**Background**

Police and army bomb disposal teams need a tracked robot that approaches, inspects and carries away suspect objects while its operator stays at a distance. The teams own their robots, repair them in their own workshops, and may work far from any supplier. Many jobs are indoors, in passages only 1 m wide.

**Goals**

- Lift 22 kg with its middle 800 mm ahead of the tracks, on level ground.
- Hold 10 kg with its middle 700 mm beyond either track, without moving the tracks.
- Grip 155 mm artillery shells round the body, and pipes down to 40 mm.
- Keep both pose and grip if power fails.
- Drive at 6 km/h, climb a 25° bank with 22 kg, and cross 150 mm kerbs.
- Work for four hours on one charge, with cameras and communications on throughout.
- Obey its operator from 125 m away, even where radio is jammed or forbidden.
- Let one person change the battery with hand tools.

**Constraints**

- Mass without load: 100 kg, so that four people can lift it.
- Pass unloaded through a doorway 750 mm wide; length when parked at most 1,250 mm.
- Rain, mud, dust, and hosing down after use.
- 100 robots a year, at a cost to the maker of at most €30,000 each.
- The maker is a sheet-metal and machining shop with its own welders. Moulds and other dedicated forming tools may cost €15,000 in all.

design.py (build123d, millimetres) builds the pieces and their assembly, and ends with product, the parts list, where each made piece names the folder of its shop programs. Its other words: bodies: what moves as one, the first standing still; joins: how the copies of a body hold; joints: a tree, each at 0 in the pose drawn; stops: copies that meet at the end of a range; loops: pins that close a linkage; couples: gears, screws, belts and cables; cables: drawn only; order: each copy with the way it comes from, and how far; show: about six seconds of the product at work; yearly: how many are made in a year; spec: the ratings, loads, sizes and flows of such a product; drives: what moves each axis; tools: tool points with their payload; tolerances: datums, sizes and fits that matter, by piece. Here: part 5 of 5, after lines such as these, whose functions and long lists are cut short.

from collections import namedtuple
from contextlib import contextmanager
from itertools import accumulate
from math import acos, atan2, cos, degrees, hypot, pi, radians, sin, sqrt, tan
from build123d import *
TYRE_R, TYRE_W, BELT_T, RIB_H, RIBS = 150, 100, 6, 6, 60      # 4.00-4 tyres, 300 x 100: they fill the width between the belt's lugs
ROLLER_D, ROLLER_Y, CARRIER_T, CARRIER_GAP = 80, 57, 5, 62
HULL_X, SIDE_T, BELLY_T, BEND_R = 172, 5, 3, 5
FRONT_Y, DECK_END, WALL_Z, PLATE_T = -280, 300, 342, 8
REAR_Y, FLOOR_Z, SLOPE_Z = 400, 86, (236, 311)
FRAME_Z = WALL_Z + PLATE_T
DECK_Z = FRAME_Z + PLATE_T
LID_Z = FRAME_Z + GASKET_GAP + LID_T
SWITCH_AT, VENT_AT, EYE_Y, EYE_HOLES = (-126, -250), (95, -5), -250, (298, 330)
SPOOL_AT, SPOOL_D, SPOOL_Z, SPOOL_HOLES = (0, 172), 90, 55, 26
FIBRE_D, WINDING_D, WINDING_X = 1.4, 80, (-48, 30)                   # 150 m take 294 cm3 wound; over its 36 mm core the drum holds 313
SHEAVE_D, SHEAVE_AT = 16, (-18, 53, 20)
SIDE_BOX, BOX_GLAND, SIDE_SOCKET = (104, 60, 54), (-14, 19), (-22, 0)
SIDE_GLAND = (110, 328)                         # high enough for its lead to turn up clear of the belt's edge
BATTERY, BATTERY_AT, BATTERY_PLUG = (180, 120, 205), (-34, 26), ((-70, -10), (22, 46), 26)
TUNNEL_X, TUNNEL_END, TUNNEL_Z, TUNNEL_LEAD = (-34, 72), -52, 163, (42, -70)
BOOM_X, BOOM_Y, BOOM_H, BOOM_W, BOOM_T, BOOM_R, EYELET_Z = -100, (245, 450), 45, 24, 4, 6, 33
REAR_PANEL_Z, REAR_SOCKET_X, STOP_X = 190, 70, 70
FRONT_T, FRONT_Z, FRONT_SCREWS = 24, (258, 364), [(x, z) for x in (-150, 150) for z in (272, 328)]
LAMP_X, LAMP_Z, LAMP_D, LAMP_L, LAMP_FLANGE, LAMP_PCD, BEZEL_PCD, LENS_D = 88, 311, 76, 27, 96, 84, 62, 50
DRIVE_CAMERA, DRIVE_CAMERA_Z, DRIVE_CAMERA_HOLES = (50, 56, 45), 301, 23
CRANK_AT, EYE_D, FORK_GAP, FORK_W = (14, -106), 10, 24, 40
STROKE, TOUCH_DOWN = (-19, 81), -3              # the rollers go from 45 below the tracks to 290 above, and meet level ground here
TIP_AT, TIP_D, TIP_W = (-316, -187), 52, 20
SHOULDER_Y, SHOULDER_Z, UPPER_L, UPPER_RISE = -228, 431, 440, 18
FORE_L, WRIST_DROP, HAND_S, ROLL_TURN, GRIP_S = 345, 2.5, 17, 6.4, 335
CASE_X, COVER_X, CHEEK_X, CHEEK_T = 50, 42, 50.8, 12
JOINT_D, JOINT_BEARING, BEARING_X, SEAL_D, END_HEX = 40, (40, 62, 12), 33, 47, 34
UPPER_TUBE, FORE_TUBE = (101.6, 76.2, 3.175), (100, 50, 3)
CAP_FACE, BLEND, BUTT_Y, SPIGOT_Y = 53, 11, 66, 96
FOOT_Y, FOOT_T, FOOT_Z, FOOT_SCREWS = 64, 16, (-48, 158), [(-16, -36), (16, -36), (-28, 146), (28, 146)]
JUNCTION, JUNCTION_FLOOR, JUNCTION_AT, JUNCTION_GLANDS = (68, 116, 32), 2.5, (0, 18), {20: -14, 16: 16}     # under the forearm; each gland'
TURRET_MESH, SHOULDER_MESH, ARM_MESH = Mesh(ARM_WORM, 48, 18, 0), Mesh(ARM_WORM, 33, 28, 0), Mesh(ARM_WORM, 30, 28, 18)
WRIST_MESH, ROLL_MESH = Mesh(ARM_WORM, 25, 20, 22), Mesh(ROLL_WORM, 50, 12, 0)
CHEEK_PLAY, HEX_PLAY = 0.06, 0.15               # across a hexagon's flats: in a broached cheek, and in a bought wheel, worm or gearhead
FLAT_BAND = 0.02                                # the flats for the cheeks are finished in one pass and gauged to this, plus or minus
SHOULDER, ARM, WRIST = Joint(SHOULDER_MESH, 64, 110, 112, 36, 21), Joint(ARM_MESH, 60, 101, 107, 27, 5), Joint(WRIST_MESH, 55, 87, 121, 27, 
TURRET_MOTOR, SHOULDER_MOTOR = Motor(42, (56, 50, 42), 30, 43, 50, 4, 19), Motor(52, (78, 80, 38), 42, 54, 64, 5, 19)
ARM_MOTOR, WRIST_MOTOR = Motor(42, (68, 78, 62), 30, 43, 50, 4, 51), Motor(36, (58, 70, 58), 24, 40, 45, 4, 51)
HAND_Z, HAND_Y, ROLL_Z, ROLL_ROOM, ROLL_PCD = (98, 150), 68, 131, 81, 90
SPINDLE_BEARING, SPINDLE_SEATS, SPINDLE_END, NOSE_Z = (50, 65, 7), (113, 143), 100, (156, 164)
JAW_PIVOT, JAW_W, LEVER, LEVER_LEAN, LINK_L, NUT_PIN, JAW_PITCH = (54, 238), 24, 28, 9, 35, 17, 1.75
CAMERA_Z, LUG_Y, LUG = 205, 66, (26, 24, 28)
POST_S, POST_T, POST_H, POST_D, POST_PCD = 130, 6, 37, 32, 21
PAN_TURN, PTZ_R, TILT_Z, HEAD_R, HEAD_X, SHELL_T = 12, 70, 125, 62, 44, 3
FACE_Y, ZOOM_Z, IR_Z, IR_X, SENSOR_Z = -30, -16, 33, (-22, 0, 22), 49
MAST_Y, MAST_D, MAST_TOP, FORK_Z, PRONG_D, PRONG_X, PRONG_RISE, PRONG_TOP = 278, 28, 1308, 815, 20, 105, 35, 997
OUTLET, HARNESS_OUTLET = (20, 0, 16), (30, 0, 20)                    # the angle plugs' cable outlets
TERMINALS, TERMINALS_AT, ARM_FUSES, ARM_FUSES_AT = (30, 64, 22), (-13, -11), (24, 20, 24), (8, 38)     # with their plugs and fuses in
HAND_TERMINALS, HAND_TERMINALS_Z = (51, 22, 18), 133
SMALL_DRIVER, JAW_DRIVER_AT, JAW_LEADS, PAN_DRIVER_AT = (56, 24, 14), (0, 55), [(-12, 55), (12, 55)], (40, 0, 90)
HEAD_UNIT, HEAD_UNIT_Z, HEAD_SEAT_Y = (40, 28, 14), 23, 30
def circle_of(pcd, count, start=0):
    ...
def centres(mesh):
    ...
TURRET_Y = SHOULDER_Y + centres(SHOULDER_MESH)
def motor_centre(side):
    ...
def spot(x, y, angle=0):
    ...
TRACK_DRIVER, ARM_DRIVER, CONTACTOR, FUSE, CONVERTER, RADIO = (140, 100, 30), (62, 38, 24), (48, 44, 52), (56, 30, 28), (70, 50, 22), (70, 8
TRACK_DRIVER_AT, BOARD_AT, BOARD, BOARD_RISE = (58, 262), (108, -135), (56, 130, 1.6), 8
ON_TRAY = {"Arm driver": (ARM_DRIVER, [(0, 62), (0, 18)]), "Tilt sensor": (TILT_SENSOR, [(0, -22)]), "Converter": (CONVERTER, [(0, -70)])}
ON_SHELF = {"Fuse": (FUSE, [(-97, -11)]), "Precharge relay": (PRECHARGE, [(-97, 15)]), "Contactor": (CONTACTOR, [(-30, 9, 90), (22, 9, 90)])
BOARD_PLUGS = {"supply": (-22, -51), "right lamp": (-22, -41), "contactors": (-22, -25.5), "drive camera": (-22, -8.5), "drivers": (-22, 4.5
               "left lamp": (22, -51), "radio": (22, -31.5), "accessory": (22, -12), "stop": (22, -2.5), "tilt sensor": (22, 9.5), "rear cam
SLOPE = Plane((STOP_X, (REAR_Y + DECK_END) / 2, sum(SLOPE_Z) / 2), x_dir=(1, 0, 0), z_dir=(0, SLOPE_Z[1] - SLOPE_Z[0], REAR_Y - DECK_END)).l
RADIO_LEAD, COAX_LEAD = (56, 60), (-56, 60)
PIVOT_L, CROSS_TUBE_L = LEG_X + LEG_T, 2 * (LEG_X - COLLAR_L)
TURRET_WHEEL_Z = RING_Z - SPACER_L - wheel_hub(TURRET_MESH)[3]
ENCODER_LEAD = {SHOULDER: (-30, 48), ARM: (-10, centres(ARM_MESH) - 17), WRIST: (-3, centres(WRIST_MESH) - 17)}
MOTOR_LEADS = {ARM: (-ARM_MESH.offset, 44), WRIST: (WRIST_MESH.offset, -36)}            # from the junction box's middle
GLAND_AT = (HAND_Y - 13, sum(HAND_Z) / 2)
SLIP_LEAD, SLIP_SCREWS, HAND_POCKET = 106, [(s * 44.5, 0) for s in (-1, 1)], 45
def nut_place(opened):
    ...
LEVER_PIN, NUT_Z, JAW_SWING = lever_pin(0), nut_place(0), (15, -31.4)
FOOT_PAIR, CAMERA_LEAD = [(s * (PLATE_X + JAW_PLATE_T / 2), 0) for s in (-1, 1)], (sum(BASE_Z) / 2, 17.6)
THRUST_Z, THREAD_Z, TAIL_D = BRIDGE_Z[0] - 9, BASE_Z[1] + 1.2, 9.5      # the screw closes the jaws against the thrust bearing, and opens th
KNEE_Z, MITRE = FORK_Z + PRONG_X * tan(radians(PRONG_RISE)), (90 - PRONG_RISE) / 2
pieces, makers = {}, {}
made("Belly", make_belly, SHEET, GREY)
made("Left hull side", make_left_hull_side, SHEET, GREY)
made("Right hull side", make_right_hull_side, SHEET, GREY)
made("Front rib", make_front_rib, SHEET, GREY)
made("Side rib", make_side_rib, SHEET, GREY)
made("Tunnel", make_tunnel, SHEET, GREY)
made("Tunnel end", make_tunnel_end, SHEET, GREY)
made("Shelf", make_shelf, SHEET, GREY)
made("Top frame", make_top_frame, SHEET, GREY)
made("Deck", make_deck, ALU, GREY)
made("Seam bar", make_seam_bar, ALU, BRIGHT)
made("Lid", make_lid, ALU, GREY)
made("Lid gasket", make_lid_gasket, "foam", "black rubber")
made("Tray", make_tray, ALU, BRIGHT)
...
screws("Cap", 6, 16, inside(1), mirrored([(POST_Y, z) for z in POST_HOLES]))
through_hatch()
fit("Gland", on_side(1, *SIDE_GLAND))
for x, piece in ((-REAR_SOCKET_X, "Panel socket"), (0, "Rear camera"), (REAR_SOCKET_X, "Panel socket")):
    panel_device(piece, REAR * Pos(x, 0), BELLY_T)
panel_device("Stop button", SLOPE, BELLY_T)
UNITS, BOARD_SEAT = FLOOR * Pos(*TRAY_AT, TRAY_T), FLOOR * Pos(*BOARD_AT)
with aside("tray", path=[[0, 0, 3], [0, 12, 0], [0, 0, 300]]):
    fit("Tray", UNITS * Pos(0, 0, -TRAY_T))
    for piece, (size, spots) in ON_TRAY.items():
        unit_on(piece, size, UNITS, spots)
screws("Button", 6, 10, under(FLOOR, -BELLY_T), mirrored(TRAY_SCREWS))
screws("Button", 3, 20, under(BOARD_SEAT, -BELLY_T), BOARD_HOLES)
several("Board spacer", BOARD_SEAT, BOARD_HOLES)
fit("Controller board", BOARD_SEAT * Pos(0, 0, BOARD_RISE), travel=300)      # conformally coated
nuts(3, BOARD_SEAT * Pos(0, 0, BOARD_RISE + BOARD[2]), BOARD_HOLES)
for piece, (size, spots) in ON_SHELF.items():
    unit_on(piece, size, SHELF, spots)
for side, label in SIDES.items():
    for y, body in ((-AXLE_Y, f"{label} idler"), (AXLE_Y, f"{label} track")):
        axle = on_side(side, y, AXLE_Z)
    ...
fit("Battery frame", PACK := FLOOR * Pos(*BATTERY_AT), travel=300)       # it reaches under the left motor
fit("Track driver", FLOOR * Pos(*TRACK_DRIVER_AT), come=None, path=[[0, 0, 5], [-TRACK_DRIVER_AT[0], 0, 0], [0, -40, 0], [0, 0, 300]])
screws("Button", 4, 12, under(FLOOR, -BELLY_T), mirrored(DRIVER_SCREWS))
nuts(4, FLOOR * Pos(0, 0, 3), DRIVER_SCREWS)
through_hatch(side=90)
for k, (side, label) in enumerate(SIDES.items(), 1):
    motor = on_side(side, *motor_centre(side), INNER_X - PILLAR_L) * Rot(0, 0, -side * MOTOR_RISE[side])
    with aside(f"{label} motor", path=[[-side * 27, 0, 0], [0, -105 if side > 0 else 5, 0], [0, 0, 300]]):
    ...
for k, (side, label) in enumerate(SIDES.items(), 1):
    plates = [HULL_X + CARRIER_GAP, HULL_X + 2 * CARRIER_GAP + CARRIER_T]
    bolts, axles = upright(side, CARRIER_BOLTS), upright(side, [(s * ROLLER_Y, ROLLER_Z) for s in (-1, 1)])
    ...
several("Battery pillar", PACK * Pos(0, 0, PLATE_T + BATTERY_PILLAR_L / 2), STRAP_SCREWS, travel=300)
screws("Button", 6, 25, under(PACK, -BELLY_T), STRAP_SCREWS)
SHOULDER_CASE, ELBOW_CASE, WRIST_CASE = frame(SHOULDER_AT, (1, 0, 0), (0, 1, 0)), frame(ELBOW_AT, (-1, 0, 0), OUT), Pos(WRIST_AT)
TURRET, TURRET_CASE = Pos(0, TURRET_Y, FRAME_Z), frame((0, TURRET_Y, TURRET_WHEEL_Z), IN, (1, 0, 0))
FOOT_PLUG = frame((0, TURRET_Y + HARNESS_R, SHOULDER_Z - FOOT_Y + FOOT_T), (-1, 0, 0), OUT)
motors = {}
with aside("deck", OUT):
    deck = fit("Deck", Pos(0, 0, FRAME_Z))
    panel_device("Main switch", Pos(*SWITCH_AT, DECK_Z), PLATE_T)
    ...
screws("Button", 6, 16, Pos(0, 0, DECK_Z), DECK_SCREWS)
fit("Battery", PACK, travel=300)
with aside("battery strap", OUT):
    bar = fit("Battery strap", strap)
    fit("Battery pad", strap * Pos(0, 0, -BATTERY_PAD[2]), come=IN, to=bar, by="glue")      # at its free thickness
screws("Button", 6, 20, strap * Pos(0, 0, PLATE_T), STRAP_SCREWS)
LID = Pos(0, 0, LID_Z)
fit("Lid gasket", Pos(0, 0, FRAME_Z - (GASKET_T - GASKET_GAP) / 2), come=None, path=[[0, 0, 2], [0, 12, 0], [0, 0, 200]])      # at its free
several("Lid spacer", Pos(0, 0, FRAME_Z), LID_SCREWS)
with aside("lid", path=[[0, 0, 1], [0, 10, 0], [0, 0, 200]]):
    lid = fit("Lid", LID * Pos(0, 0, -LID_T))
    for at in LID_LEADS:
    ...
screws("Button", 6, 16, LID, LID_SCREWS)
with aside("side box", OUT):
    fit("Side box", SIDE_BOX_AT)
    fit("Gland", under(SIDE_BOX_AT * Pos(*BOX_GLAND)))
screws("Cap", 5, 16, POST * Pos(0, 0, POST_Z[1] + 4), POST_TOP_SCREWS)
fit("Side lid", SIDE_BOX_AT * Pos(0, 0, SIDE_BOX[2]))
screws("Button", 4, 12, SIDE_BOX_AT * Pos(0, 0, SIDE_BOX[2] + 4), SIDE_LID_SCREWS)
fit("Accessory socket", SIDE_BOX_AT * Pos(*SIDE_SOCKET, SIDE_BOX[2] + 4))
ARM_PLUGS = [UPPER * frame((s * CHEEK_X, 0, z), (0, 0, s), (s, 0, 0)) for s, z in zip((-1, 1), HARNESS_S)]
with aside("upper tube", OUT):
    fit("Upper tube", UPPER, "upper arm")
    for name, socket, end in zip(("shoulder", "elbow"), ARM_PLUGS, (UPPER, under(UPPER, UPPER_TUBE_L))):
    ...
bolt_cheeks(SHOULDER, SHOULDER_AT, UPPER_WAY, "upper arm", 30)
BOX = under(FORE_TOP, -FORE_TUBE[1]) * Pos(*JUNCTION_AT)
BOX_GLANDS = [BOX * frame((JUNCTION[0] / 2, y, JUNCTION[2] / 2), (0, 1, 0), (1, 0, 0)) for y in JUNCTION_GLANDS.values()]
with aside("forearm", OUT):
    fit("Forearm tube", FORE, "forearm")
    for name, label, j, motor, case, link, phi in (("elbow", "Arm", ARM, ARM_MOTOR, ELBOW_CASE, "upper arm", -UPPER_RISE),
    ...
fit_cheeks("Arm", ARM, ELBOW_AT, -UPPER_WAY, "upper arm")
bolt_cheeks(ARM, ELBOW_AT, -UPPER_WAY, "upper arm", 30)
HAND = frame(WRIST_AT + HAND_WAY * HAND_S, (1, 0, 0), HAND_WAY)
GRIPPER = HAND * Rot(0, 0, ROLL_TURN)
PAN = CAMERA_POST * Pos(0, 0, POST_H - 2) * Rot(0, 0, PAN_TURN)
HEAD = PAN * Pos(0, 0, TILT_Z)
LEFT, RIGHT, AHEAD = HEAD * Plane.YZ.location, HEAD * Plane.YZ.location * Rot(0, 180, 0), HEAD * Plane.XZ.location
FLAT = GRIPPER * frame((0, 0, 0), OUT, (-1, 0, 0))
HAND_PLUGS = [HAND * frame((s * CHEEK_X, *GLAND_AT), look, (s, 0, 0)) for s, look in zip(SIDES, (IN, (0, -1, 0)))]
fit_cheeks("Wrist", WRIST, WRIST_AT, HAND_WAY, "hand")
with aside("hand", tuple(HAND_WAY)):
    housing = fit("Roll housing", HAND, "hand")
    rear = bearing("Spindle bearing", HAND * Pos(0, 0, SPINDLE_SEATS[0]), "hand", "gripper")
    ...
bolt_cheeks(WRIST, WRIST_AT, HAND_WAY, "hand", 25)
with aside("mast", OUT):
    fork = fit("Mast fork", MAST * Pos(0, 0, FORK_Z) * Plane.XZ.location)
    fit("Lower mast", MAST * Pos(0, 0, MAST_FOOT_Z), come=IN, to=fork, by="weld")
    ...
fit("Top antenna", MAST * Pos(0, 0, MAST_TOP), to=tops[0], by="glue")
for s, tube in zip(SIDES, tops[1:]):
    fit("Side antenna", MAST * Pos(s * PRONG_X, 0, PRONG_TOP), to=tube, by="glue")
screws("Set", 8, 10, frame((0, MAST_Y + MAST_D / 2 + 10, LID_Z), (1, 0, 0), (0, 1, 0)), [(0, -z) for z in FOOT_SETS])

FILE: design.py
fit("Shell", LOAD := GRIPPER * frame((0, 0, GRIP_S), OUT, (1, 0, 0)), "shell", OUT, 500)
order += bench[0]

# ---------------------------------------------------------------- Axes; 0 is the carrying pose
hinge("turret", "hull", "turret", TURRET, range=[-90, 90])
hinge("shoulder", "turret", "upper arm", SHOULDER_CASE, (1, 0, 0), range=[-3, 177])
hinge("elbow", "upper arm", "forearm", ELBOW_CASE, (1, 0, 0), range=[-1, 209], after={"shoulder": 90})
hinge("wrist", "forearm", "hand", WRIST_CASE, (-1, 0, 0), range=[-120, 60], after={"shoulder": 70, "elbow": 85})
hinge("wrist roll", "hand", "gripper", HAND * Pos(0, 0, ROLL_Z))
hinge("pan", "hand", "camera", PAN, range=[-180, 180])
hinge("tilt", "camera", "head", RIGHT, range=[-45, 90])
hinge("upper jaw", "gripper", "upper jaw", FLAT * Pos(*JAW_PIVOT[::-1]))
hinge("lower jaw", "gripper", "lower jaw", FLAT * FLIP * Pos(*JAW_PIVOT[::-1]))
hinge("grip", "gripper", "jaw screw", GRIPPER * Pos(0, 0, THRUST_Z), range=[round((NUT_Z - nut_place(a)) / JAW_PITCH * 360, -1) for a in JAW_SWING])
joints.append({"name": "shell", "type": "slide", "on": "gripper", "moves": "shell", "at": point(LOAD), "axis": way(LOAD), "range": [0, 500], "loose": True,
               "holds_by": ["Jaw pad-1", "Shell-1"]})
joints.append({"name": "jaw nut", "type": "slide", "on": "gripper", "moves": "jaw nut", "at": point(GRIPPER, 0, 0, NUT_Z), "axis": way(HAND)})
couples.append({"follows": "jaw nut", "drive": "grip", "ratio": -JAW_PITCH / 360, "between": [nut, screw]})
loops = [{"between": [f"{name} links", f"{name} jaw"], "at": point(flat, *LEVER_PIN, 0), "axis": way(FLAT)} for name, flat in (("upper", FLAT), ("lower", FLAT * FLIP))]
loops.append({"between": ["actuator rod", "outrigger"], "at": point(PIVOT, *CRANK_AT, 0), "axis": way(PIVOT)})
motors["outrigger drive"] = actuator
motors.update({f"{label} track": [f"Track motor-{k}", f"Track motor shaft-{k}"] for k, label in enumerate(SIDES.values(), 1)})
# Rated torque is the motor's times the ratios, less losses: a planetary stage passes 0.9, a chain 0.98, a worm 0.46. The jaw screw's 4.5 N m is 640 N at each pad.
# Shoulder, elbow and wrist motors give 0.48, 0.29 and 0.13 N m, which is 428, 269 and 123 at the joints; 22 kg at full reach ask 400, 210 and 89.
# The controller works out the centre of mass from the joints' angles, the shoulder's current and the tilt sensor. It stops arm, legs and tracks
# before the plumb line comes within 50 mm of the footprint's edge, and eases the tracks' ramps to suit. Arm and legs are interlocked:
#   the arm leaves the carrying pose only once the actuator feels the rollers bear, and they stay down, standing or driving, until it is back;
#   standing, turret within 20 degrees of ahead: 22 kg at full reach, with the centre 240 mm behind the rollers;
#   standing, further round: 22 kg to 0.95 m from the turret's axis, or 11 kg at full reach;
#   driving, arm ahead: 22 kg to 0.75 m, with the centre 330 mm behind the rollers, which is 34 degrees of slope or 0.68 g of braking;
#   carrying pose with 22 kg: the rollers skim the road (56 degrees), and lift for a step only while the nose is less than 10 degrees down (25 would tip it).
# The tracks pull 830 N together: a skid turn on asphalt takes 52 N m a side, and a 30 degree bank with the shell 59.
RATINGS = {"left track": (65, 130, 700), "right track": (65, 130, 700), "turret": (120, 180, 15), "shoulder": (420, 600, 11), "elbow": (260, 400, 14),
           "wrist": (120, 200, 14), "wrist roll": (40, 70, 30), "grip": (4.5, 7, 320), "pan": (1, 1.2, 60), "tilt": (0.8, 1, 40),     # N m rated and peak, degrees a second
           "outrigger drive": (2500, 2500, 10)}                                                                                      # N, mm a second
ROLLING = {f"{label} {end} roller": 180 * TYRE_R / (ROLLER_D / 2) for label in SIDES.values() for end in ("front", "rear")}
SET_DOWN = {"turret": 35, "shoulder": 129, "elbow": 84, "wrist": -42, "wrist roll": -ROLL_TURN}      # the load lies on the ground beside the outrigger


# ================================================================ Cables
def cable(d, *course, finish="black rubber", bend=3.6):
    """Straight runs with round bends of so many diameters; a body's name holds for the corners after it."""
    body, corners = "hull", []
    for item in course:
        if isinstance(item, str):
            body = item
        else:
            corners.append((body, Vector(*item)))
    ways = [(b[1] - a[1]).normalized() for a, b in zip(corners, corners[1:])]
    stations = [(*corners[0], ways[0])]
    for (body, p), a, b in zip(corners[1:], ways, ways[1:]):
        half, r = radians(a.get_angle(b)) / 2, bend * d
        bulge = (b - a).normalized() * (r / cos(half) - r)
        stations += [(body, p - a * r * tan(half), a), (body, p + bulge, (a + b).normalized()), (body, p + b * r * tan(half), b)]
    stations.append((*corners[-1], ways[-1]))
    return {"d": d, "finish": finish, "through": [[body, [round(v, 2) for v in p], [round(v, 3) for v in t]] for body, p, t in stations]}


def socket(piece, x, k=0):
    """A place in the row of sockets on a box of the tray or the shelf."""
    size, spots = {**ON_TRAY, **ON_SHELF}[piece]
    return point((UNITS if piece in ON_TRAY else SHELF) * spot(*spots[k]), x, 8 - size[1] / 2, size[2])


def terminal(piece, u, v, k=0):
    """A place on the side of a box of the shelf; u and v run from -1 to 1 across it."""
    size, spots = ON_SHELF[piece]
    return point(SHELF * spot(*spots[k]), u * size[0] / 2, v * size[1] / 2, 11)


def run(start, y):
    """Straight fore or aft from an end."""
    return [start, (start[0], y, start[2])]


def board(plug):
    return point(BOARD_SEAT, *BOARD_PLUGS[plug], BOARD_RISE + BOARD[2])


def rise(start, z):
    """Straight up or down from an end."""
    return [start, (*start[:2], z)]


def drop(end, z):
    return rise(end, z)[::-1]


def along(place, *points):
    return [point(place, *p) for p in points]


# Rail                  Source and protection                             Cores    Feeds
# 25 V, 85 A, 170 peak  battery > 150 A fuse > two contactors > block     25 mm2   track driver (2 x 60 A, 120 peak)
#   42 A, 85 peak       track driver's current limit                      10       three leads to each track motor; a fourth cable for its brake and encoder
# 25 V, 12 A, 18 peak   fuse block, 20 A                                  2.5      shoulder driver > motor; cables of their own for brake and ring encoder
# 25 V, 4.4 A, 7 peak   fuse block, 10 A                                  1        turret driver > motor, brake, ring encoder; looped on to the outrigger's actuator (they run in turn)
# 25 V, 19 A, 30 peak   fuse block, 30 A > arm harness                    4        junction box
#   10 A, 15 peak       junction box, 15 A                                1.5      elbow motor, with its own driver, brake and encoders
#   4.4 A, 7.4 peak     junction box, 7.5 A                               0.75     wrist motor, likewise
#   5 A, 8 peak         junction box, 7.5 A > hand's lead                 0.75     roll motor, likewise; jaw driver, set to 3.2 A > 5 A slip ring > jaw motor
# 25 V, 2.5 A for 0.3 s 3 A fuse > precharge relay and resistor           0.75     the drivers' capacitors, past the main contactor
# 12 V, 8 A             10 A fuse > main switch > converter > board       1.5      a resettable fuse each for radio, stop circuit, lamps, cameras, tilt sensor, side socket and arm
#   1.7 A               board, 2 A > arm harness, with its own return     0.34     gripper camera; pan driver > pan servo; head controller > tilt servo, zoom block, infrared lamps, light sensor
# 3.3 V, 0.1 A          controller's regulator                                     microcontroller and CAN transceiver
# The stop button feeds the coils of both contactors and the precharge relay (0.55 A) and the enable inputs of the hull's drivers; without power the spring brakes close.
# The main switch, by the converter, and the controller, half a second after it loses the link, drop them too. Either contactor alone cuts all drives.
# To start, both mirror contacts must read open; the safety contactor closes without current, then the precharge relay, and the main contactor once the drivers report 90% of the pack's volts.
# CAN runs from the board to the track driver, the tray, the tilt sensor and the arm. The arm harness has two power cores, a 12 V pair, a CAN pair and a 75 ohm coaxial line
# for each camera; the screens have their own ways in every plug, the slip ring and the board, up to the radio's differential inputs.
# Leads in the hull are tied to adhesive mounts, which aren't drawn
RED, SIGNAL, HARNESS = "red rubber", "grey rubber", {"finish": "#5a606c rubber", "bend": 3.1}
TRACK_ROW, SWITCH_TAIL = (TRACK_DRIVER_AT[1] - 42, FLOOR_Z + BELLY_T + TRACK_DRIVER[2]), DECK_Z - 40
PLUG_X, PLUG_Y, PLUG_Z = point(PACK, BATTERY_PLUG[0][1], BATTERY_PLUG[1][1], BATTERY[2] + 18)
LEFT_MOTOR, RIGHT_MOTOR = motor_centre(1), motor_centre(-1)
SHOULDER_TAIL, FIBRE_X = Pos(-SHOULDER_MOTOR.tail / 2, TURRET_Y, SHOULDER_Z - FOOT_Y - sum(SHOULDER_MOTOR.stack)), sum(WINDING_X) / 2
cables = [
    # Battery to the drives
    cable(9, *rise(socket("Fuse", 0), PLUG_Z), (socket("Fuse", 0)[0], PLUG_Y, PLUG_Z), finish=RED, bend=3.1),
    cable(9, terminal("Fuse", 1, 0.6), terminal("Contactor", -0.46, 1), finish=RED),
    cable(9, terminal("Contactor", -0.46, -1), terminal("Contactor", -0.46, 1, 1), finish=RED),
    cable(9, terminal("Contactor", 0.15, -1, 1), terminal("Fuse block", -1, 0.5), finish=RED),
    cable(3, *rise(socket("Fuse", -18), 295), *drop(socket("Precharge relay", -18), 295), finish=RED),
    cable(3, *run(terminal("Precharge relay", 0.7, 1), 166), *run(terminal("Contactor", 1, 0.6, 1), 166)[::-1], finish=RED),
    cable(9, (PLUG_X, PLUG_Y - 14, PLUG_Z), (40, PLUG_Y - 14, PLUG_Z), *drop(socket("Fuse block", -20), PLUG_Z), bend=3.1),
    *[cable(9, *run(start := terminal("Fuse block", u, 1), 162), *drop((start[0], *TRACK_ROW), 190), finish=finish) for u, finish in ((0.45, RED), (0.78, "black rubber"))],
    cable(4, *rise(board("tracks"), 130), (86, -40, 130), (86, 0, 104), (86, TRACK_DRIVER_AT[1] - 50, 104), finish=SIGNAL),
    *[cable(7, (x, LEFT_MOTOR[0] + 42, LEFT_MOTOR[1]), *drop((x, *TRACK_ROW), LEFT_MOTOR[1])) for x in (8, 17, 26)],
    cable(6, (-90, LEFT_MOTOR[0] + 35, LEFT_MOTOR[1]), (-90, TRACK_ROW[0], LEFT_MOTOR[1]), *drop((-3, *TRACK_ROW), LEFT_MOTOR[1]), finish=SIGNAL),
    *[cable(7, *rise((x, RIGHT_MOTOR[0], RIGHT_MOTOR[1] - 42), 205), *drop((x, *TRACK_ROW), 160)) for x in (48, 57, 66)],
    cable(6, *rise((80, RIGHT_MOTOR[0], RIGHT_MOTOR[1] - 35), 205), *drop((80, *TRACK_ROW), 160), finish=SIGNAL),
    cable(7, *run((-REAR_SOCKET_X, REAR_Y - 24, REAR_PANEL_Z), 275), *[(-REAR_SOCKET_X, y, z) for y, z in ((275, 334), (125, 334), (90, PLUG_Z), (PLUG_Y, PLUG_Z))]),     # charging, 1.5 mm2
    # Turret, shoulder and outrigger; the shoulder motor's leads hang in a loop, and follow the turret
    cable(8, *run(terminal("Fuse block", 0.5, -1), -46), (-69, -46, 235), *drop(socket("Arm driver", 22), 200)),
    cable(7, *run(terminal("Fuse block", 0.85, -1), -60), (-52, -60, 240), (-52, -110, 160), *drop(socket("Arm driver", 14, 1), 160), bend=3.1),
    cable(4, *rise(board("drivers"), 172), (40, -95, 172), (-62, -84, 172), *drop(socket("Arm driver", 12), 150), finish=SIGNAL),
    cable(4, *rise(socket("Arm driver", -24), 138), *drop(socket("Arm driver", -24, 1), 138), finish=SIGNAL),
    cable(3, *rise(board("tilt sensor"), 168), (105, -215, 168), (-50, -215, 168), *drop(socket("Tilt sensor", 10), 140), finish=SIGNAL),
    cable(7, *run(point(ACTUATOR, TUNNEL_LEAD[0], 0, 14), TUNNEL_LEAD[1]), (*TUNNEL_LEAD, 186), (-135, TUNNEL_LEAD[1], 186), (-135, -125, 160), *drop(socket("Arm driver", -16, 1), 160), bend=3.1),
    cable(7, *rise((centres(TURRET_MESH), 35, TURRET_WHEEL_Z - TURRET_MOTOR.tail / 2), 248), (centres(TURRET_MESH), -226, 248), (-66, -226, 230), *drop(socket("Arm driver", 23, 1), 140)),
    cable(3, *rise((-121, TURRET_Y, FRAME_Z - 38), 265), *drop(socket("Arm driver", -6, 1), 235)),
    *[cable(d, *rise(socket("Arm driver", x), z), (-150, -109, z), (-150, -185, z), "turret", *along(SHOULDER_TAIL, (-25, 0, up), (0, 0, up)), finish=finish, bend=3.1)
      for d, x, z, up, finish in ((8, 2, 215, 28, "black rubber"), (5, -7, 200, 14, SIGNAL))],

    cable(3, *rise(socket("Arm driver", 8.5), 225), (-55, -190, 225), "turret",
          *along(SHOULDER_CASE, *[(ENCODER_LEAD[SHOULDER][0], y, ENCODER_LEAD[SHOULDER][1]) for y in (185, 20)], (-24, 8, 40), (-24, -8, 37), (-31, -20, 32))),
    # The 12 V rail and the controller
    cable(4, start := terminal("Fuse", -1, -0.7), (-143, *start[1:]), (-132, start[1], 320), (-132, -30, 320), (-130, -90, 280),
          *drop((SWITCH_AT[0] - 4, SWITCH_AT[1], SWITCH_TAIL), 280), finish=RED),
    cable(4, *rise((SWITCH_AT[0] + 4, SWITCH_AT[1], SWITCH_TAIL), 200), *drop(socket("Converter", -26), 150), finish=RED),
    cable(4, *rise(socket("Arm driver", 3, 1), 140), *drop(socket("Converter", 3), 140)),
    cable(4, *rise(socket("Converter", 26), 172), (60, -247, 172), *drop(board("supply"), 172), finish=RED),
    cable(5, *rise(board("contactors"), 226), (62, -45, 226), (62, 0, 250), (62, 0, 324), (62, 92, 324), *drop(socket("Contactor", -8, 1), 324), finish=SIGNAL),
    cable(4, *rise(socket("Contactor", 10, 1), 320), *drop(socket("Contactor", 10), 320), finish=SIGNAL),
    cable(3, *rise(socket("Contactor", 2), 316), *drop(socket("Precharge relay", 16), 316), finish=SIGNAL),
    *[cable(5, *rise(board(plug), z), *by, (x, y, z + 20), (x, y, height), (x, FRONT_Y - FRONT_T - depth, height))
      for plug, z, by, x, y, height, depth in (("left lamp", 150, [], LAMP_X, -247, LAMP_Z, 8), ("right lamp", 182, [(70, -240, 184)], -LAMP_X, -240, LAMP_Z, 8),
                                               ("drive camera", 200, [], 0, -250, DRIVE_CAMERA_Z, 12))],
    cable(3, *rise(board("stop"), 232), (90, 60, 232), (90, 270, 232), *along(SLOPE, (0, 0, -70), (0, 0, -40))),
    cable(3, *rise(board("rear camera"), 227), (94, 60, 227), (94, 290, 227), (0, 345, REAR_PANEL_Z + 15), (0, 360, REAR_PANEL_Z), (0, REAR_Y - 24, REAR_PANEL_Z)),
    cable(3, *rise(board("service"), 220), (99, 60, 230), (99, 310, 230), (REAR_SOCKET_X, 350, REAR_PANEL_Z), (REAR_SOCKET_X, REAR_Y - 24, REAR_PANEL_Z)),
    cable(4, *rise(board("accessory"), 242), (138, 50, 242), (138, 50, SIDE_GLAND[1]), (138, *SIDE_GLAND), (point(SIDE_BOX_AT, *BOX_GLAND, 0)[0], *SIDE_GLAND),
          *along(SIDE_BOX_AT, (*BOX_GLAND, 16), (*SIDE_SOCKET, 42), (*SIDE_SOCKET, SIDE_BOX[2] - 3))),
    # Radio, tether and aerials
    cable(4, *rise(board("radio"), 252), (95, RADIO_LEAD[1] - 2, 252), (95, RADIO_LEAD[1] - 2, 337), (RADIO_LEAD[0], RADIO_LEAD[1] - 2, 337),
          *along(LID, (RADIO_LEAD[0], RADIO_LEAD[1] - 2, 13), (RADIO[0] / 2, RADIO_LEAD[1] - 2, 13))),
    cable(3, *along(LID, (RADIO[0] / 2, RADIO_LEAD[1] + 3, 13), (RADIO_LEAD[0], RADIO_LEAD[1] + 3, 13)), (RADIO_LEAD[0], RADIO_LEAD[1] + 3, 335),
          *drop((*SPOOL_AT, LID_Z), 335)),
    cable(FIBRE_D, *along(REEL, (FIBRE_X, 4, SPOOL_Z - (WINDING_D + FIBRE_D) / 2), (FIBRE_X, y := SHEAVE_AT[1] + SHEAVE_D / 2 + 1, SHEAVE_AT[2]), (BOOM_X, y, EYELET_Z)),
          point(BOOM_AT, 0, BOOM_Y[1], EYELET_Z - 1.3), bend=6),     # the fibre, wound in
]
for s in (-1, 0, 1):
    y, x = COAX_LEAD[1] + 3.3 * s, 3.3 * s
    top = [(x, MAST_Y, FORK_Z + abs(x) * tan(radians(PRONG_RISE))), (s * PRONG_X, MAST_Y, KNEE_Z), (s * PRONG_X, MAST_Y, PRONG_TOP - 14)] if s else [(0, MAST_Y, MAST_TOP - 14)]
    cables.append(cable(3, *along(LID, (-RADIO[0] / 2, y, 13), (COAX_LEAD[0], y, 13)), (COAX_LEAD[0], y, 334 + 4 * s), (x, MAST_Y, 334 + 4 * s), *top))

# The arm harness: it twists in the turret, and passes each pitch joint in a loop at its side
# The elbow's loop stands out sideways, so that it sweeps clear of the mast when the turret turns.
TAIL, BLOCK_FACE = (0, 0, -7), (0, 0, TERMINALS_AT[0] + TERMINALS[0] / 2 - JUNCTION[0] / 2)


def leaving(plug, length):
    return along(plug, HARNESS_OUTLET, (HARNESS_OUTLET[0] + length, 0, HARNESS_OUTLET[2]))


cables += [
    cable(8.5, *run(terminal("Fuse block", -0.55, -1), 60), (78, -60, 198), (0, -60, 198), "turret", *drop(point(FOOT_PLUG, 3, 0, TAIL[2]), 205), bend=3.1),
    cable(6, *rise(board("bus"), 212), (20, -80, 216), "turret", *drop(point(FOOT_PLUG, -4.5, 0, TAIL[2]), 232), finish=SIGNAL, bend=3.1),
    cable(11, "turret", *leaving(FOOT_PLUG, 66), (-92, -270, 403), "upper arm", (-92, -270, 474), (-92, -165, 474), *leaving(ARM_PLUGS[0], 35)[::-1], **HARNESS),
    cable(11, "upper arm", *along(ARM_PLUGS[0], TAIL, (0, 0, -28)), *along(ARM_PLUGS[1], (0, 0, -28), TAIL), **HARNESS),
    cable(11, "upper arm", *leaving(ARM_PLUGS[1], 20), (92, 150, 512), (130, 262, 505), "forearm", (90, 192, 615), *along(BOX_GLANDS[0], (0, 0, 63), BLOCK_FACE), **HARNESS),
    cable(8, "forearm", *along(BOX_GLANDS[1], BLOCK_FACE, (0, 0, 56)), (84, -105, 625), (80, -115, 545), "hand", (76, -205, 545),
          *along(HAND_PLUGS[0], (OUTLET[0] + 32, 0, OUTLET[2]), OUTLET), bend=3.1),
]
for case, j, motor, d, end in ((ELBOW_CASE, ARM, ARM_MOTOR, 7, (-ARM_MESH.offset, TERMINALS_AT[1] + TERMINALS[1] / 2)),
                               (WRIST_CASE, WRIST, WRIST_MOTOR, 6, (TERMINALS_AT[0] + TERMINALS[0] / 2, MOTOR_LEADS[WRIST][1]))):
    a, (x, z) = centres(j.mesh), ENCODER_LEAD[j]
    cables += [cable(d, "forearm", *along(BOX, (*MOTOR_LEADS[j], (motor.d - 2 - FORE_TUBE[1]) / 2), (*MOTOR_LEADS[j], 20), (*end, 20)), bend=3.1),
               cable(3, "forearm", *along(case, (2 - BEARING_X, -6, 38), (x, -6, z), (x, SPIGOT_Y + 16, z), (j.mesh.offset - 0.7 * motor.d / 2, SPIGOT_Y + 24, a - 0.7 * motor.d / 2)))]
HAND_ROW, UNIT_FACE, DRIVER_TOP = HAND_TERMINALS_Z - HAND_TERMINALS[1] / 2, HEAD_SEAT_Y - HEAD_UNIT[2], 4 + SMALL_DRIVER[2]
cables += [
    # To the arm's fuses and back
    *[cable(5, "forearm", *along(BOX, (-1, TERMINALS_AT[1] + TERMINALS[1] / 2, z), (-1, ARM_FUSES_AT[1] - ARM_FUSES[1] / 2, z)), finish=RED) for z in (14, 22)],
    # Hand and gripper
    *[cable(6, "hand", point(plug, *TAIL), point(HAND, s * HAND_TERMINALS[0] / 2, *GLAND_AT)) for s, plug in zip(SIDES, HAND_PLUGS)],
    cable(6, "hand", *along(HAND_PLUGS[1], OUTLET, (GLAND_AT[0] + centres(ROLL_MESH) - 14.5, 0, OUTLET[2]))),
    *[cable(6, "hand", *along(HAND, (*at, HAND_Z[0]), (*at, HAND_ROW))) for at in JAW_LEADS],
    cable(5, "hand", *along(HAND, (0, 58, HAND_ROW), (0, 58, SLIP_LEAD), (0, 38, SLIP_LEAD)), bend=3.1),
    cable(2.5, "gripper", *along(GRIPPER, (0, -CAMERA_LEAD[1], SPINDLE_END - 1.5), (0, -CAMERA_LEAD[1], NOSE_Z[1]))),
    cable(2.5, "gripper", *along(GRIPPER, (0, CAMERA_LEAD[1], SPINDLE_END - 1.5), (0, *CAMERA_LEAD[::-1]), (40, *CAMERA_LEAD[::-1]), (40, 9, CAMERA_Z - 14))),
    # Pan-tilt camera: 12 V, CAN and video go to the pan driver and on to the head controller, and twist on both axes
    cable(4, "hand", point(HAND, 0, HAND_POCKET + HAND_TERMINALS[2], POST_S), "camera", *along(PAN, (0, 0, 50), (PAN_DRIVER_AT[0], 0, 50), (PAN_DRIVER_AT[0], 0, DRIVER_TOP))),
    cable(3, "camera", *along(PAN, (PAN_DRIVER_AT[0], 16, DRIVER_TOP), (PAN_DRIVER_AT[0], 16, 45), (12, 16, 45), (12, 16, 32))),
    cable(3, "camera", *along(PAN, (PAN_DRIVER_AT[0], -20, DRIVER_TOP), (PAN_DRIVER_AT[0], -20, 45), (-61, 0, 45), (-61, 0, TILT_Z)),
          "head", *along(HEAD, (-25, 0, 0), (-25, 0, 24), (-16, UNIT_FACE, 24)), bend=3.1),
    cable(3, "head", *along(HEAD, (25, 0, 14), (12, 0, 14), (12, UNIT_FACE, 14))),
    cable(3, "head", *along(HEAD, (0, 0, ZOOM_Z + 20), (0, 0, 18), (0, UNIT_FACE, 18))),
    *[cable(1.5, "head", *along(HEAD, (x, FACE_Y, z), (x, -20, z), (to, UNIT_FACE, 31))) for x, z, to in [(x, IR_Z, x / 2) for x in IR_X] + [(0, SENSOR_Z, 5)]],
]

def copies(piece):
    shape = makers[piece]()
    return [place * shape for place in places[piece]]


if __name__ == "__main__":
    assembly = Compound(children=[
        *copies("Belly"),  # Belly
        *copies("Left hull side"),  # Left hull side
        *copies("Right hull side"),  # Right hull side
        *copies("Front rib"),  # Front rib
        *copies("Side rib"),  # Side rib
        *copies("Tunnel"),  # Tunnel
        *copies("Tunnel end"),  # Tunnel end
        *copies("Shelf"),  # Shelf
        *copies("Top frame"),  # Top frame
        *copies("Deck"),  # Deck
        *copies("Seam bar"),  # Seam bar
        *copies("Lid"),  # Lid
        *copies("Lid gasket"),  # Lid gasket
        *copies("Tray"),  # Tray
        *copies("Controller board"),  # Controller board
        *copies("Battery frame"),  # Battery frame
        *copies("Battery pillar"),  # Battery pillar
        *copies("Battery strap"),  # Battery strap
        *copies("Battery pad"),  # Battery pad
        *copies("Tether boom"),  # Tether boom
        *copies("Radio box"),  # Radio box
        *copies("Side post"),  # Side post
        *copies("Side box"),  # Side box
        *copies("Side lid"),  # Side lid
        *copies("Towing eye"),  # Towing eye
        *copies("Front housing"),  # Front housing
        *copies("Brow"),  # Brow
        *copies("Front plaque"),  # Front plaque
        *copies("Lamp body"),  # Lamp body
        *copies("Lamp bezel"),  # Lamp bezel
        *copies("Clear lens"),  # Clear lens
        *copies("Infrared lens"),  # Infrared lens
        *copies("Drive camera case"),  # Drive camera case
        *copies("Outrigger leg"),  # Outrigger leg
        *copies("Hinge block"),  # Hinge block
        *copies("Crank lug"),  # Crank lug
        *copies("Actuator anchor"),  # Actuator anchor
        *copies("Pivot rod"),  # Pivot rod
        *copies("Cross bar"),  # Cross bar
        *copies("Cross tube"),  # Cross tube
        *copies("Cross tube plug"),  # Cross tube plug
        *copies("Track belt"),  # Track belt
        *copies("Rim half"),  # Rim half
        *copies("Wheel hub"),  # Wheel hub
        *copies("Axle housing"),  # Axle housing
        *copies("Axle slide"),  # Axle slide
        *copies("Drive shaft"),  # Drive shaft
        *copies("Idler shaft"),  # Idler shaft
        *copies("Outer spacer"),  # Outer spacer
        *copies("Inner spacer"),  # Inner spacer
        *copies("End washer"),  # End washer
        *copies("Tension block"),  # Tension block
        *copies("Carrier plate"),  # Carrier plate
        *copies("Carrier pillar"),  # Carrier pillar
        *copies("Carrier cap"),  # Carrier cap
        *copies("Belt guide"),  # Belt guide
        *copies("Worm cap"),  # Worm cap
        *copies("Roll worm cap"),  # Roll worm cap
        *copies("Turret plate"),  # Turret plate
        *copies("Turret spacer"),  # Turret spacer
        *copies("Turret box"),  # Turret box
        *copies("Grease pan"),  # Grease pan
        *copies("Shoulder case"),  # Shoulder case
        *copies("Arm case"),  # Arm case
        *copies("Wrist case"),  # Wrist case
        *copies("Shoulder cover"),  # Shoulder cover
        *copies("Arm cover"),  # Arm cover
        *copies("Wrist cover"),  # Wrist cover
        *copies("Shoulder shaft"),  # Shoulder shaft
        *copies("Arm shaft"),  # Arm shaft
        *copies("Shoulder sleeve"),  # Shoulder sleeve
        *copies("Shoulder cheek"),  # Shoulder cheek
        *copies("Arm cheek"),  # Arm cheek
        *copies("Wrist cheek"),  # Wrist cheek
        *copies("Shoulder hub cap"),  # Shoulder hub cap
        *copies("Arm hub cap"),  # Arm hub cap
        *copies("Wrist hub cap"),  # Wrist hub cap
        *copies("Upper tube"),  # Upper tube
        *copies("Tube plug"),  # Tube plug
        *copies("Forearm tube"),  # Forearm tube
        *copies("Junction box"),  # Junction box
        *copies("Accessory mount"),  # Accessory mount
        *copies("Accessory rail"),  # Accessory rail
        *copies("Roll housing"),  # Roll housing
        *copies("Roll cover"),  # Roll cover
        *copies("Spindle"),  # Spindle
        *copies("Clip ring"),  # Clip ring
        *copies("Motor guard"),  # Motor guard
        *copies("Camera post"),  # Camera post
        *copies("Gripper base"),  # Gripper base
        *copies("Gripper bridge"),  # Gripper bridge
        *copies("Gripper plate"),  # Gripper plate
        *copies("Gripper lug"),  # Gripper lug
        *copies("Jaw"),  # Jaw
        *copies("Jaw pad"),  # Jaw pad
        *copies("Tip pad"),  # Tip pad
        *copies("Palm pad"),  # Palm pad
        *copies("Jaw bush"),  # Jaw bush
        *copies("Jaw link"),  # Jaw link
        *copies("Jaw nut"),  # Jaw nut
        *copies("Jaw screw"),  # Jaw screw
        *copies("Camera floor"),  # Camera floor
        *copies("Camera body"),  # Camera body
        *copies("Camera head"),  # Camera head
        *copies("Camera face"),  # Camera face
        *copies("Pivot cap"),  # Pivot cap
        *copies("Tilt pin"),  # Tilt pin
        *copies("Camera window"),  # Camera window
        *copies("Mast foot"),  # Mast foot
        *copies("Mast fork"),  # Mast fork
        *copies("Lower mast"),  # Lower mast
        *copies("Upper mast"),  # Upper mast
        *copies("Prong arm"),  # Prong arm
        *copies("Prong"),  # Prong
        *copies("Turret motor"),  # Turret motor
        *copies("Turret motor shaft"),  # Turret motor shaft
        *copies("Shoulder motor"),  # Shoulder motor
        *copies("Shoulder motor shaft"),  # Shoulder motor shaft
        *copies("Arm motor"),  # Arm motor
        *copies("Arm motor shaft"),  # Arm motor shaft
        *copies("Wrist motor"),  # Wrist motor
        *copies("Wrist motor shaft"),  # Wrist motor shaft
        *copies("Roll motor"),  # Roll motor
        *copies("Roll motor shaft"),  # Roll motor shaft
        *copies("Worm"),  # Worm
        *copies("Roll worm"),  # Roll worm
        *copies("Turret wheel"),  # Turret wheel
        *copies("Shoulder wheel"),  # Shoulder wheel
        *copies("Arm wheel"),  # Arm wheel
        *copies("Wrist wheel"),  # Wrist wheel
        *copies("Roll wheel"),  # Roll wheel
        *copies("Jaw motor"),  # Jaw motor
        *copies("Jaw motor shaft"),  # Jaw motor shaft
        *copies("Track motor"),  # Track motor
        *copies("Track motor shaft"),  # Track motor shaft
        *copies("Large sprocket"),  # Large sprocket
        *copies("Small sprocket"),  # Small sprocket
        *copies("Chain"),  # Chain
        *copies("Tyre"),  # Tyre
        *copies("Tyre valve"),  # Tyre valve
        *copies("Valve hole plug"),  # Valve hole plug
        *copies("Belt carcass"),  # Belt carcass
        *copies("Road roller"),  # Road roller
        *copies("Road roller sleeve"),  # Road roller sleeve
        *copies("Tip roller"),  # Tip roller
        *copies("Tip roller sleeve"),  # Tip roller sleeve
        *copies("Outrigger actuator"),  # Outrigger actuator
        *copies("Outrigger actuator rod"),  # Outrigger actuator rod
        *copies("Shoulder screw"),  # Shoulder screw
        *copies("Slewing outer ring"),  # Slewing outer ring
        *copies("Slewing inner ring"),  # Slewing inner ring
        *copies("Worm bearing inner ring"),  # Worm bearing inner ring
        *copies("Worm bearing outer ring"),  # Worm bearing outer ring
        *copies("Roll worm bearing inner ring"),  # Roll worm bearing inner ring
        *copies("Roll worm bearing outer ring"),  # Roll worm bearing outer ring
        *copies("Wheel bearing inner ring"),  # Wheel bearing inner ring
        *copies("Wheel bearing outer ring"),  # Wheel bearing outer ring
        *copies("Tilt bearing inner ring"),  # Tilt bearing inner ring
        *copies("Tilt bearing outer ring"),  # Tilt bearing outer ring
        *copies("Joint bearing inner ring"),  # Joint bearing inner ring
        *copies("Joint bearing outer ring"),  # Joint bearing outer ring
        *copies("Spindle bearing inner ring"),  # Spindle bearing inner ring
        *copies("Spindle bearing outer ring"),  # Spindle bearing outer ring
        *copies("Thrust bearing shaft ring"),  # Thrust bearing shaft ring
        *copies("Thrust bearing housing ring"),  # Thrust bearing housing ring
        *copies("Shaft seal"),  # Shaft seal
        *copies("Circlip"),  # Circlip
        *copies("Hub key"),  # Hub key
        *copies("Sprocket key"),  # Sprocket key
        *copies("Pinion key"),  # Pinion key
        *copies("Spindle key"),  # Spindle key
        *copies("Link pin"),  # Link pin
        *copies("Dowel"),  # Dowel
        *copies("Grease nipple"),  # Grease nipple
        *copies("Turret seal"),  # Turret seal
        *copies("Pan seal"),  # Pan seal
        *copies("Tilt seal"),  # Tilt seal
        *copies("Jaw pin"),  # Jaw pin
        *copies("Cable bush"),  # Cable bush
        *copies("Gland"),  # Gland
        *copies("Hand lead gland"),  # Hand lead gland
        *copies("Harness gland"),  # Harness gland
        *copies("Angle plug"),  # Angle plug
        *copies("Harness plug"),  # Harness plug
        *copies("Terminal block"),  # Terminal block
        *copies("Arm fuses"),  # Arm fuses
        *copies("Hand terminal block"),  # Hand terminal block
        *copies("Motor standoff"),  # Motor standoff
        *copies("Flange bolt"),  # Flange bolt
        *copies("Tension screw"),  # Tension screw
        *copies("Clinch nut"),  # Clinch nut
        *copies("Thread insert"),  # Thread insert
        *copies("Lead seal"),  # Lead seal
        *copies("Actuator lead seal"),  # Actuator lead seal
        *copies("Eyelet"),  # Eyelet
        *copies("Nut M8"),  # Nut M8
        *copies("Lid spacer"),  # Lid spacer
        *copies("Lens seal"),  # Lens seal
        *copies("Tilt liner"),  # Tilt liner
        *copies("Jaw washer"),  # Jaw washer
        *copies("Worm shim"),  # Worm shim
        *copies("Roll worm shim"),  # Roll worm shim
        *copies("Socket nut"),  # Socket nut
        *copies("Panel nut"),  # Panel nut
        *copies("Board spacer"),  # Board spacer
        *copies("Joint encoder"),  # Joint encoder
        *copies("Joint encoder ring"),  # Joint encoder ring
        *copies("Turret encoder"),  # Turret encoder
        *copies("Turret encoder ring"),  # Turret encoder ring
        *copies("Slip ring"),  # Slip ring
        *copies("Slip ring rotor"),  # Slip ring rotor
        *copies("Pan servo"),  # Pan servo
        *copies("Pan servo output"),  # Pan servo output
        *copies("Tilt servo"),  # Tilt servo
        *copies("Tilt servo output"),  # Tilt servo output
        *copies("Zoom camera"),  # Zoom camera
        *copies("Small driver"),  # Small driver
        *copies("Head controller"),  # Head controller
        *copies("Infrared lamp"),  # Infrared lamp
        *copies("Light sensor"),  # Light sensor
        *copies("Drive camera"),  # Drive camera
        *copies("Gripper camera"),  # Gripper camera
        *copies("Lamp module"),  # Lamp module
        *copies("Infrared module"),  # Infrared module
        *copies("Track driver"),  # Track driver
        *copies("Arm driver"),  # Arm driver
        *copies("Fuse block"),  # Fuse block
        *copies("Contactor"),  # Contactor
        *copies("Precharge relay"),  # Precharge relay
        *copies("Fuse"),  # Fuse
        *copies("Tilt sensor"),  # Tilt sensor
        *copies("Converter"),  # Converter
        *copies("Radio"),  # Radio
        *copies("Battery"),  # Battery
        *copies("Main switch"),  # Main switch
        *copies("Stop button"),  # Stop button
        *copies("Rear camera"),  # Rear camera
        *copies("Panel socket"),  # Panel socket
        *copies("Vent"),  # Vent
        *copies("Accessory socket"),  # Accessory socket
        *copies("Tether spool"),  # Tether spool
        *copies("Tether drum"),  # Tether drum
        *copies("Side antenna"),  # Side antenna
        *copies("Top antenna"),  # Top antenna
        *copies("Shell"),  # Shell
        *copies("Button screw M3x10 bright"),  # Button screw M3x10 bright
        *copies("Button screw M3x12"),  # Button screw M3x12
        *copies("Cap screw M4x12"),  # Cap screw M4x12
        *copies("Button screw M3x8"),  # Button screw M3x8
        *copies("Button screw M4x10 bright"),  # Button screw M4x10 bright
        *copies("Cap screw M6x16"),  # Cap screw M6x16
        *copies("Button screw M4x35"),  # Button screw M4x35
        *copies("Lock nut M4"),  # Lock nut M4
        *copies("Lock nut M8"),  # Lock nut M8
        *copies("Button screw M6x20"),  # Button screw M6x20
        *copies("Button screw M8x30"),  # Button screw M8x30
        *copies("Button screw M6x25"),  # Button screw M6x25
        *copies("Wide washer"),  # Wide washer
        *copies("Button screw M6x12"),  # Button screw M6x12
        *copies("Button screw M8x45"),  # Button screw M8x45
        *copies("Cap screw M6x20"),  # Cap screw M6x20
        *copies("Cap screw M4x8"),  # Cap screw M4x8
        *copies("Button screw M6x10"),  # Button screw M6x10
        *copies("Button screw M3x20"),  # Button screw M3x20
        *copies("Lock nut M3"),  # Lock nut M3
        *copies("Countersunk screw M6x20"),  # Countersunk screw M6x20
        *copies("Button screw M8x20"),  # Button screw M8x20
        *copies("Button screw M4x12"),  # Button screw M4x12
        *copies("Set screw M5x6"),  # Set screw M5x6
        *copies("Button screw M6x16"),  # Button screw M6x16
        *copies("Hexagon screw M8x80"),  # Hexagon screw M8x80
        *copies("Button screw M4x10"),  # Button screw M4x10
        *copies("Hexagon screw M10x160"),  # Hexagon screw M10x160
        *copies("Lock nut M10"),  # Lock nut M10
        *copies("Lock nut M6"),  # Lock nut M6
        *copies("Cap screw M8x20"),  # Cap screw M8x20
        *copies("Countersunk screw M5x16"),  # Countersunk screw M5x16
        *copies("Countersunk screw M6x40"),  # Countersunk screw M6x40
        *copies("Countersunk screw M4x16"),  # Countersunk screw M4x16
        *copies("Button screw M4x16"),  # Button screw M4x16
        *copies("Countersunk screw M8x20"),  # Countersunk screw M8x20
        *copies("Cap screw M5x16"),  # Cap screw M5x16
        *copies("Countersunk screw M4x30"),  # Countersunk screw M4x30
        *copies("Cap screw M6x80"),  # Cap screw M6x80
        *copies("Cap screw M4x16"),  # Cap screw M4x16
        *copies("Button screw M5x16"),  # Button screw M5x16
        *copies("Countersunk screw M8x30"),  # Countersunk screw M8x30
        *copies("Cap screw M3x35"),  # Cap screw M3x35
        *copies("Cap screw M3x16"),  # Cap screw M3x16
        *copies("Countersunk screw M3x10"),  # Countersunk screw M3x10
        *copies("Countersunk screw M4x12"),  # Countersunk screw M4x12
        *copies("Cap screw M3x12"),  # Cap screw M3x12
        *copies("Button screw M6x8"),  # Button screw M6x8
        *copies("Countersunk screw M5x12"),  # Countersunk screw M5x12
        *copies("Button screw M5x12"),  # Button screw M5x12
        *copies("Button screw M3x10"),  # Button screw M3x10
        *copies("Tapping screw 13"),  # Tapping screw 13
        *copies("Tapping screw 9.5"),  # Tapping screw 9.5
        *copies("Cap screw M5x20"),  # Cap screw M5x20
        *copies("Button screw M5x20"),  # Button screw M5x20
        *copies("Countersunk screw M8x25"),  # Countersunk screw M8x25
        *copies("Set screw M8x10"),  # Set screw M8x10
    ])

product = {
    "name": "Tracked bomb disposal robot",
    "yearly": 100,
    "pieces": pieces,
    "bodies": bodies,
    "joins": joins,
    "joints": joints,
    "stops": [{"joint": "outrigger drive", "at": at, "between": actuator} for at in STROKE],
    "loops": loops,
    "couples": couples,
    "drives": [{"joint": name, "by": motors[name], "rated": rated, "peak": peak, "speed": speed, "brake": name not in ("grip", "pan", "tilt")}
               for name, (rated, peak, speed) in RATINGS.items()],
    "tools": [{"on": "Gripper bridge-1", "at": point(GRIPPER, 0, 0, GRIP_S), "payload_kg": 22}],
    "tolerances": {shaft: {"features": [{"at": point(WORLD, *flat, s * (CHEEK_X + CHEEK_T / 2)), "place": FLAT_BAND} for s in SIDES for flat in circle_of(END_HEX - CHEEK_PLAY, 6, 30)]}
                   for shaft in ("Shoulder shaft", "Arm shaft")},
    "cables": cables,
    "order": order,
    "show": [{"move": {"left track": 180, "right track": 180, "pan": -40, "outrigger drive": STROKE[1], **ROLLING}, "seconds": 1.1},
             {"move": {"outrigger drive": TOUCH_DOWN, "tilt": -20}, "seconds": 0.8},
             {"move": {"shoulder": 60, "elbow": 55, "wrist": 5}, "seconds": 1.1},
             {"move": {"turret": 35, "wrist roll": -ROLL_TURN, "pan": -PAN_TURN}, "seconds": 0.9},
             {"move": SET_DOWN, "seconds": 1.5},
             {"move": {**SET_DOWN, "grip": -900}, "seconds": 0.8}],
    "spec": {"grams": 100000,
             "volts": 24,
             "loads": [{"on": leg, "newtons": 670, "way": OUT, "at": point(PIVOT, *TIP_AT, side * PIVOT_L)} for side, leg in zip(SIDES, legs)]},     # robot and shell tipped onto the rollers
}
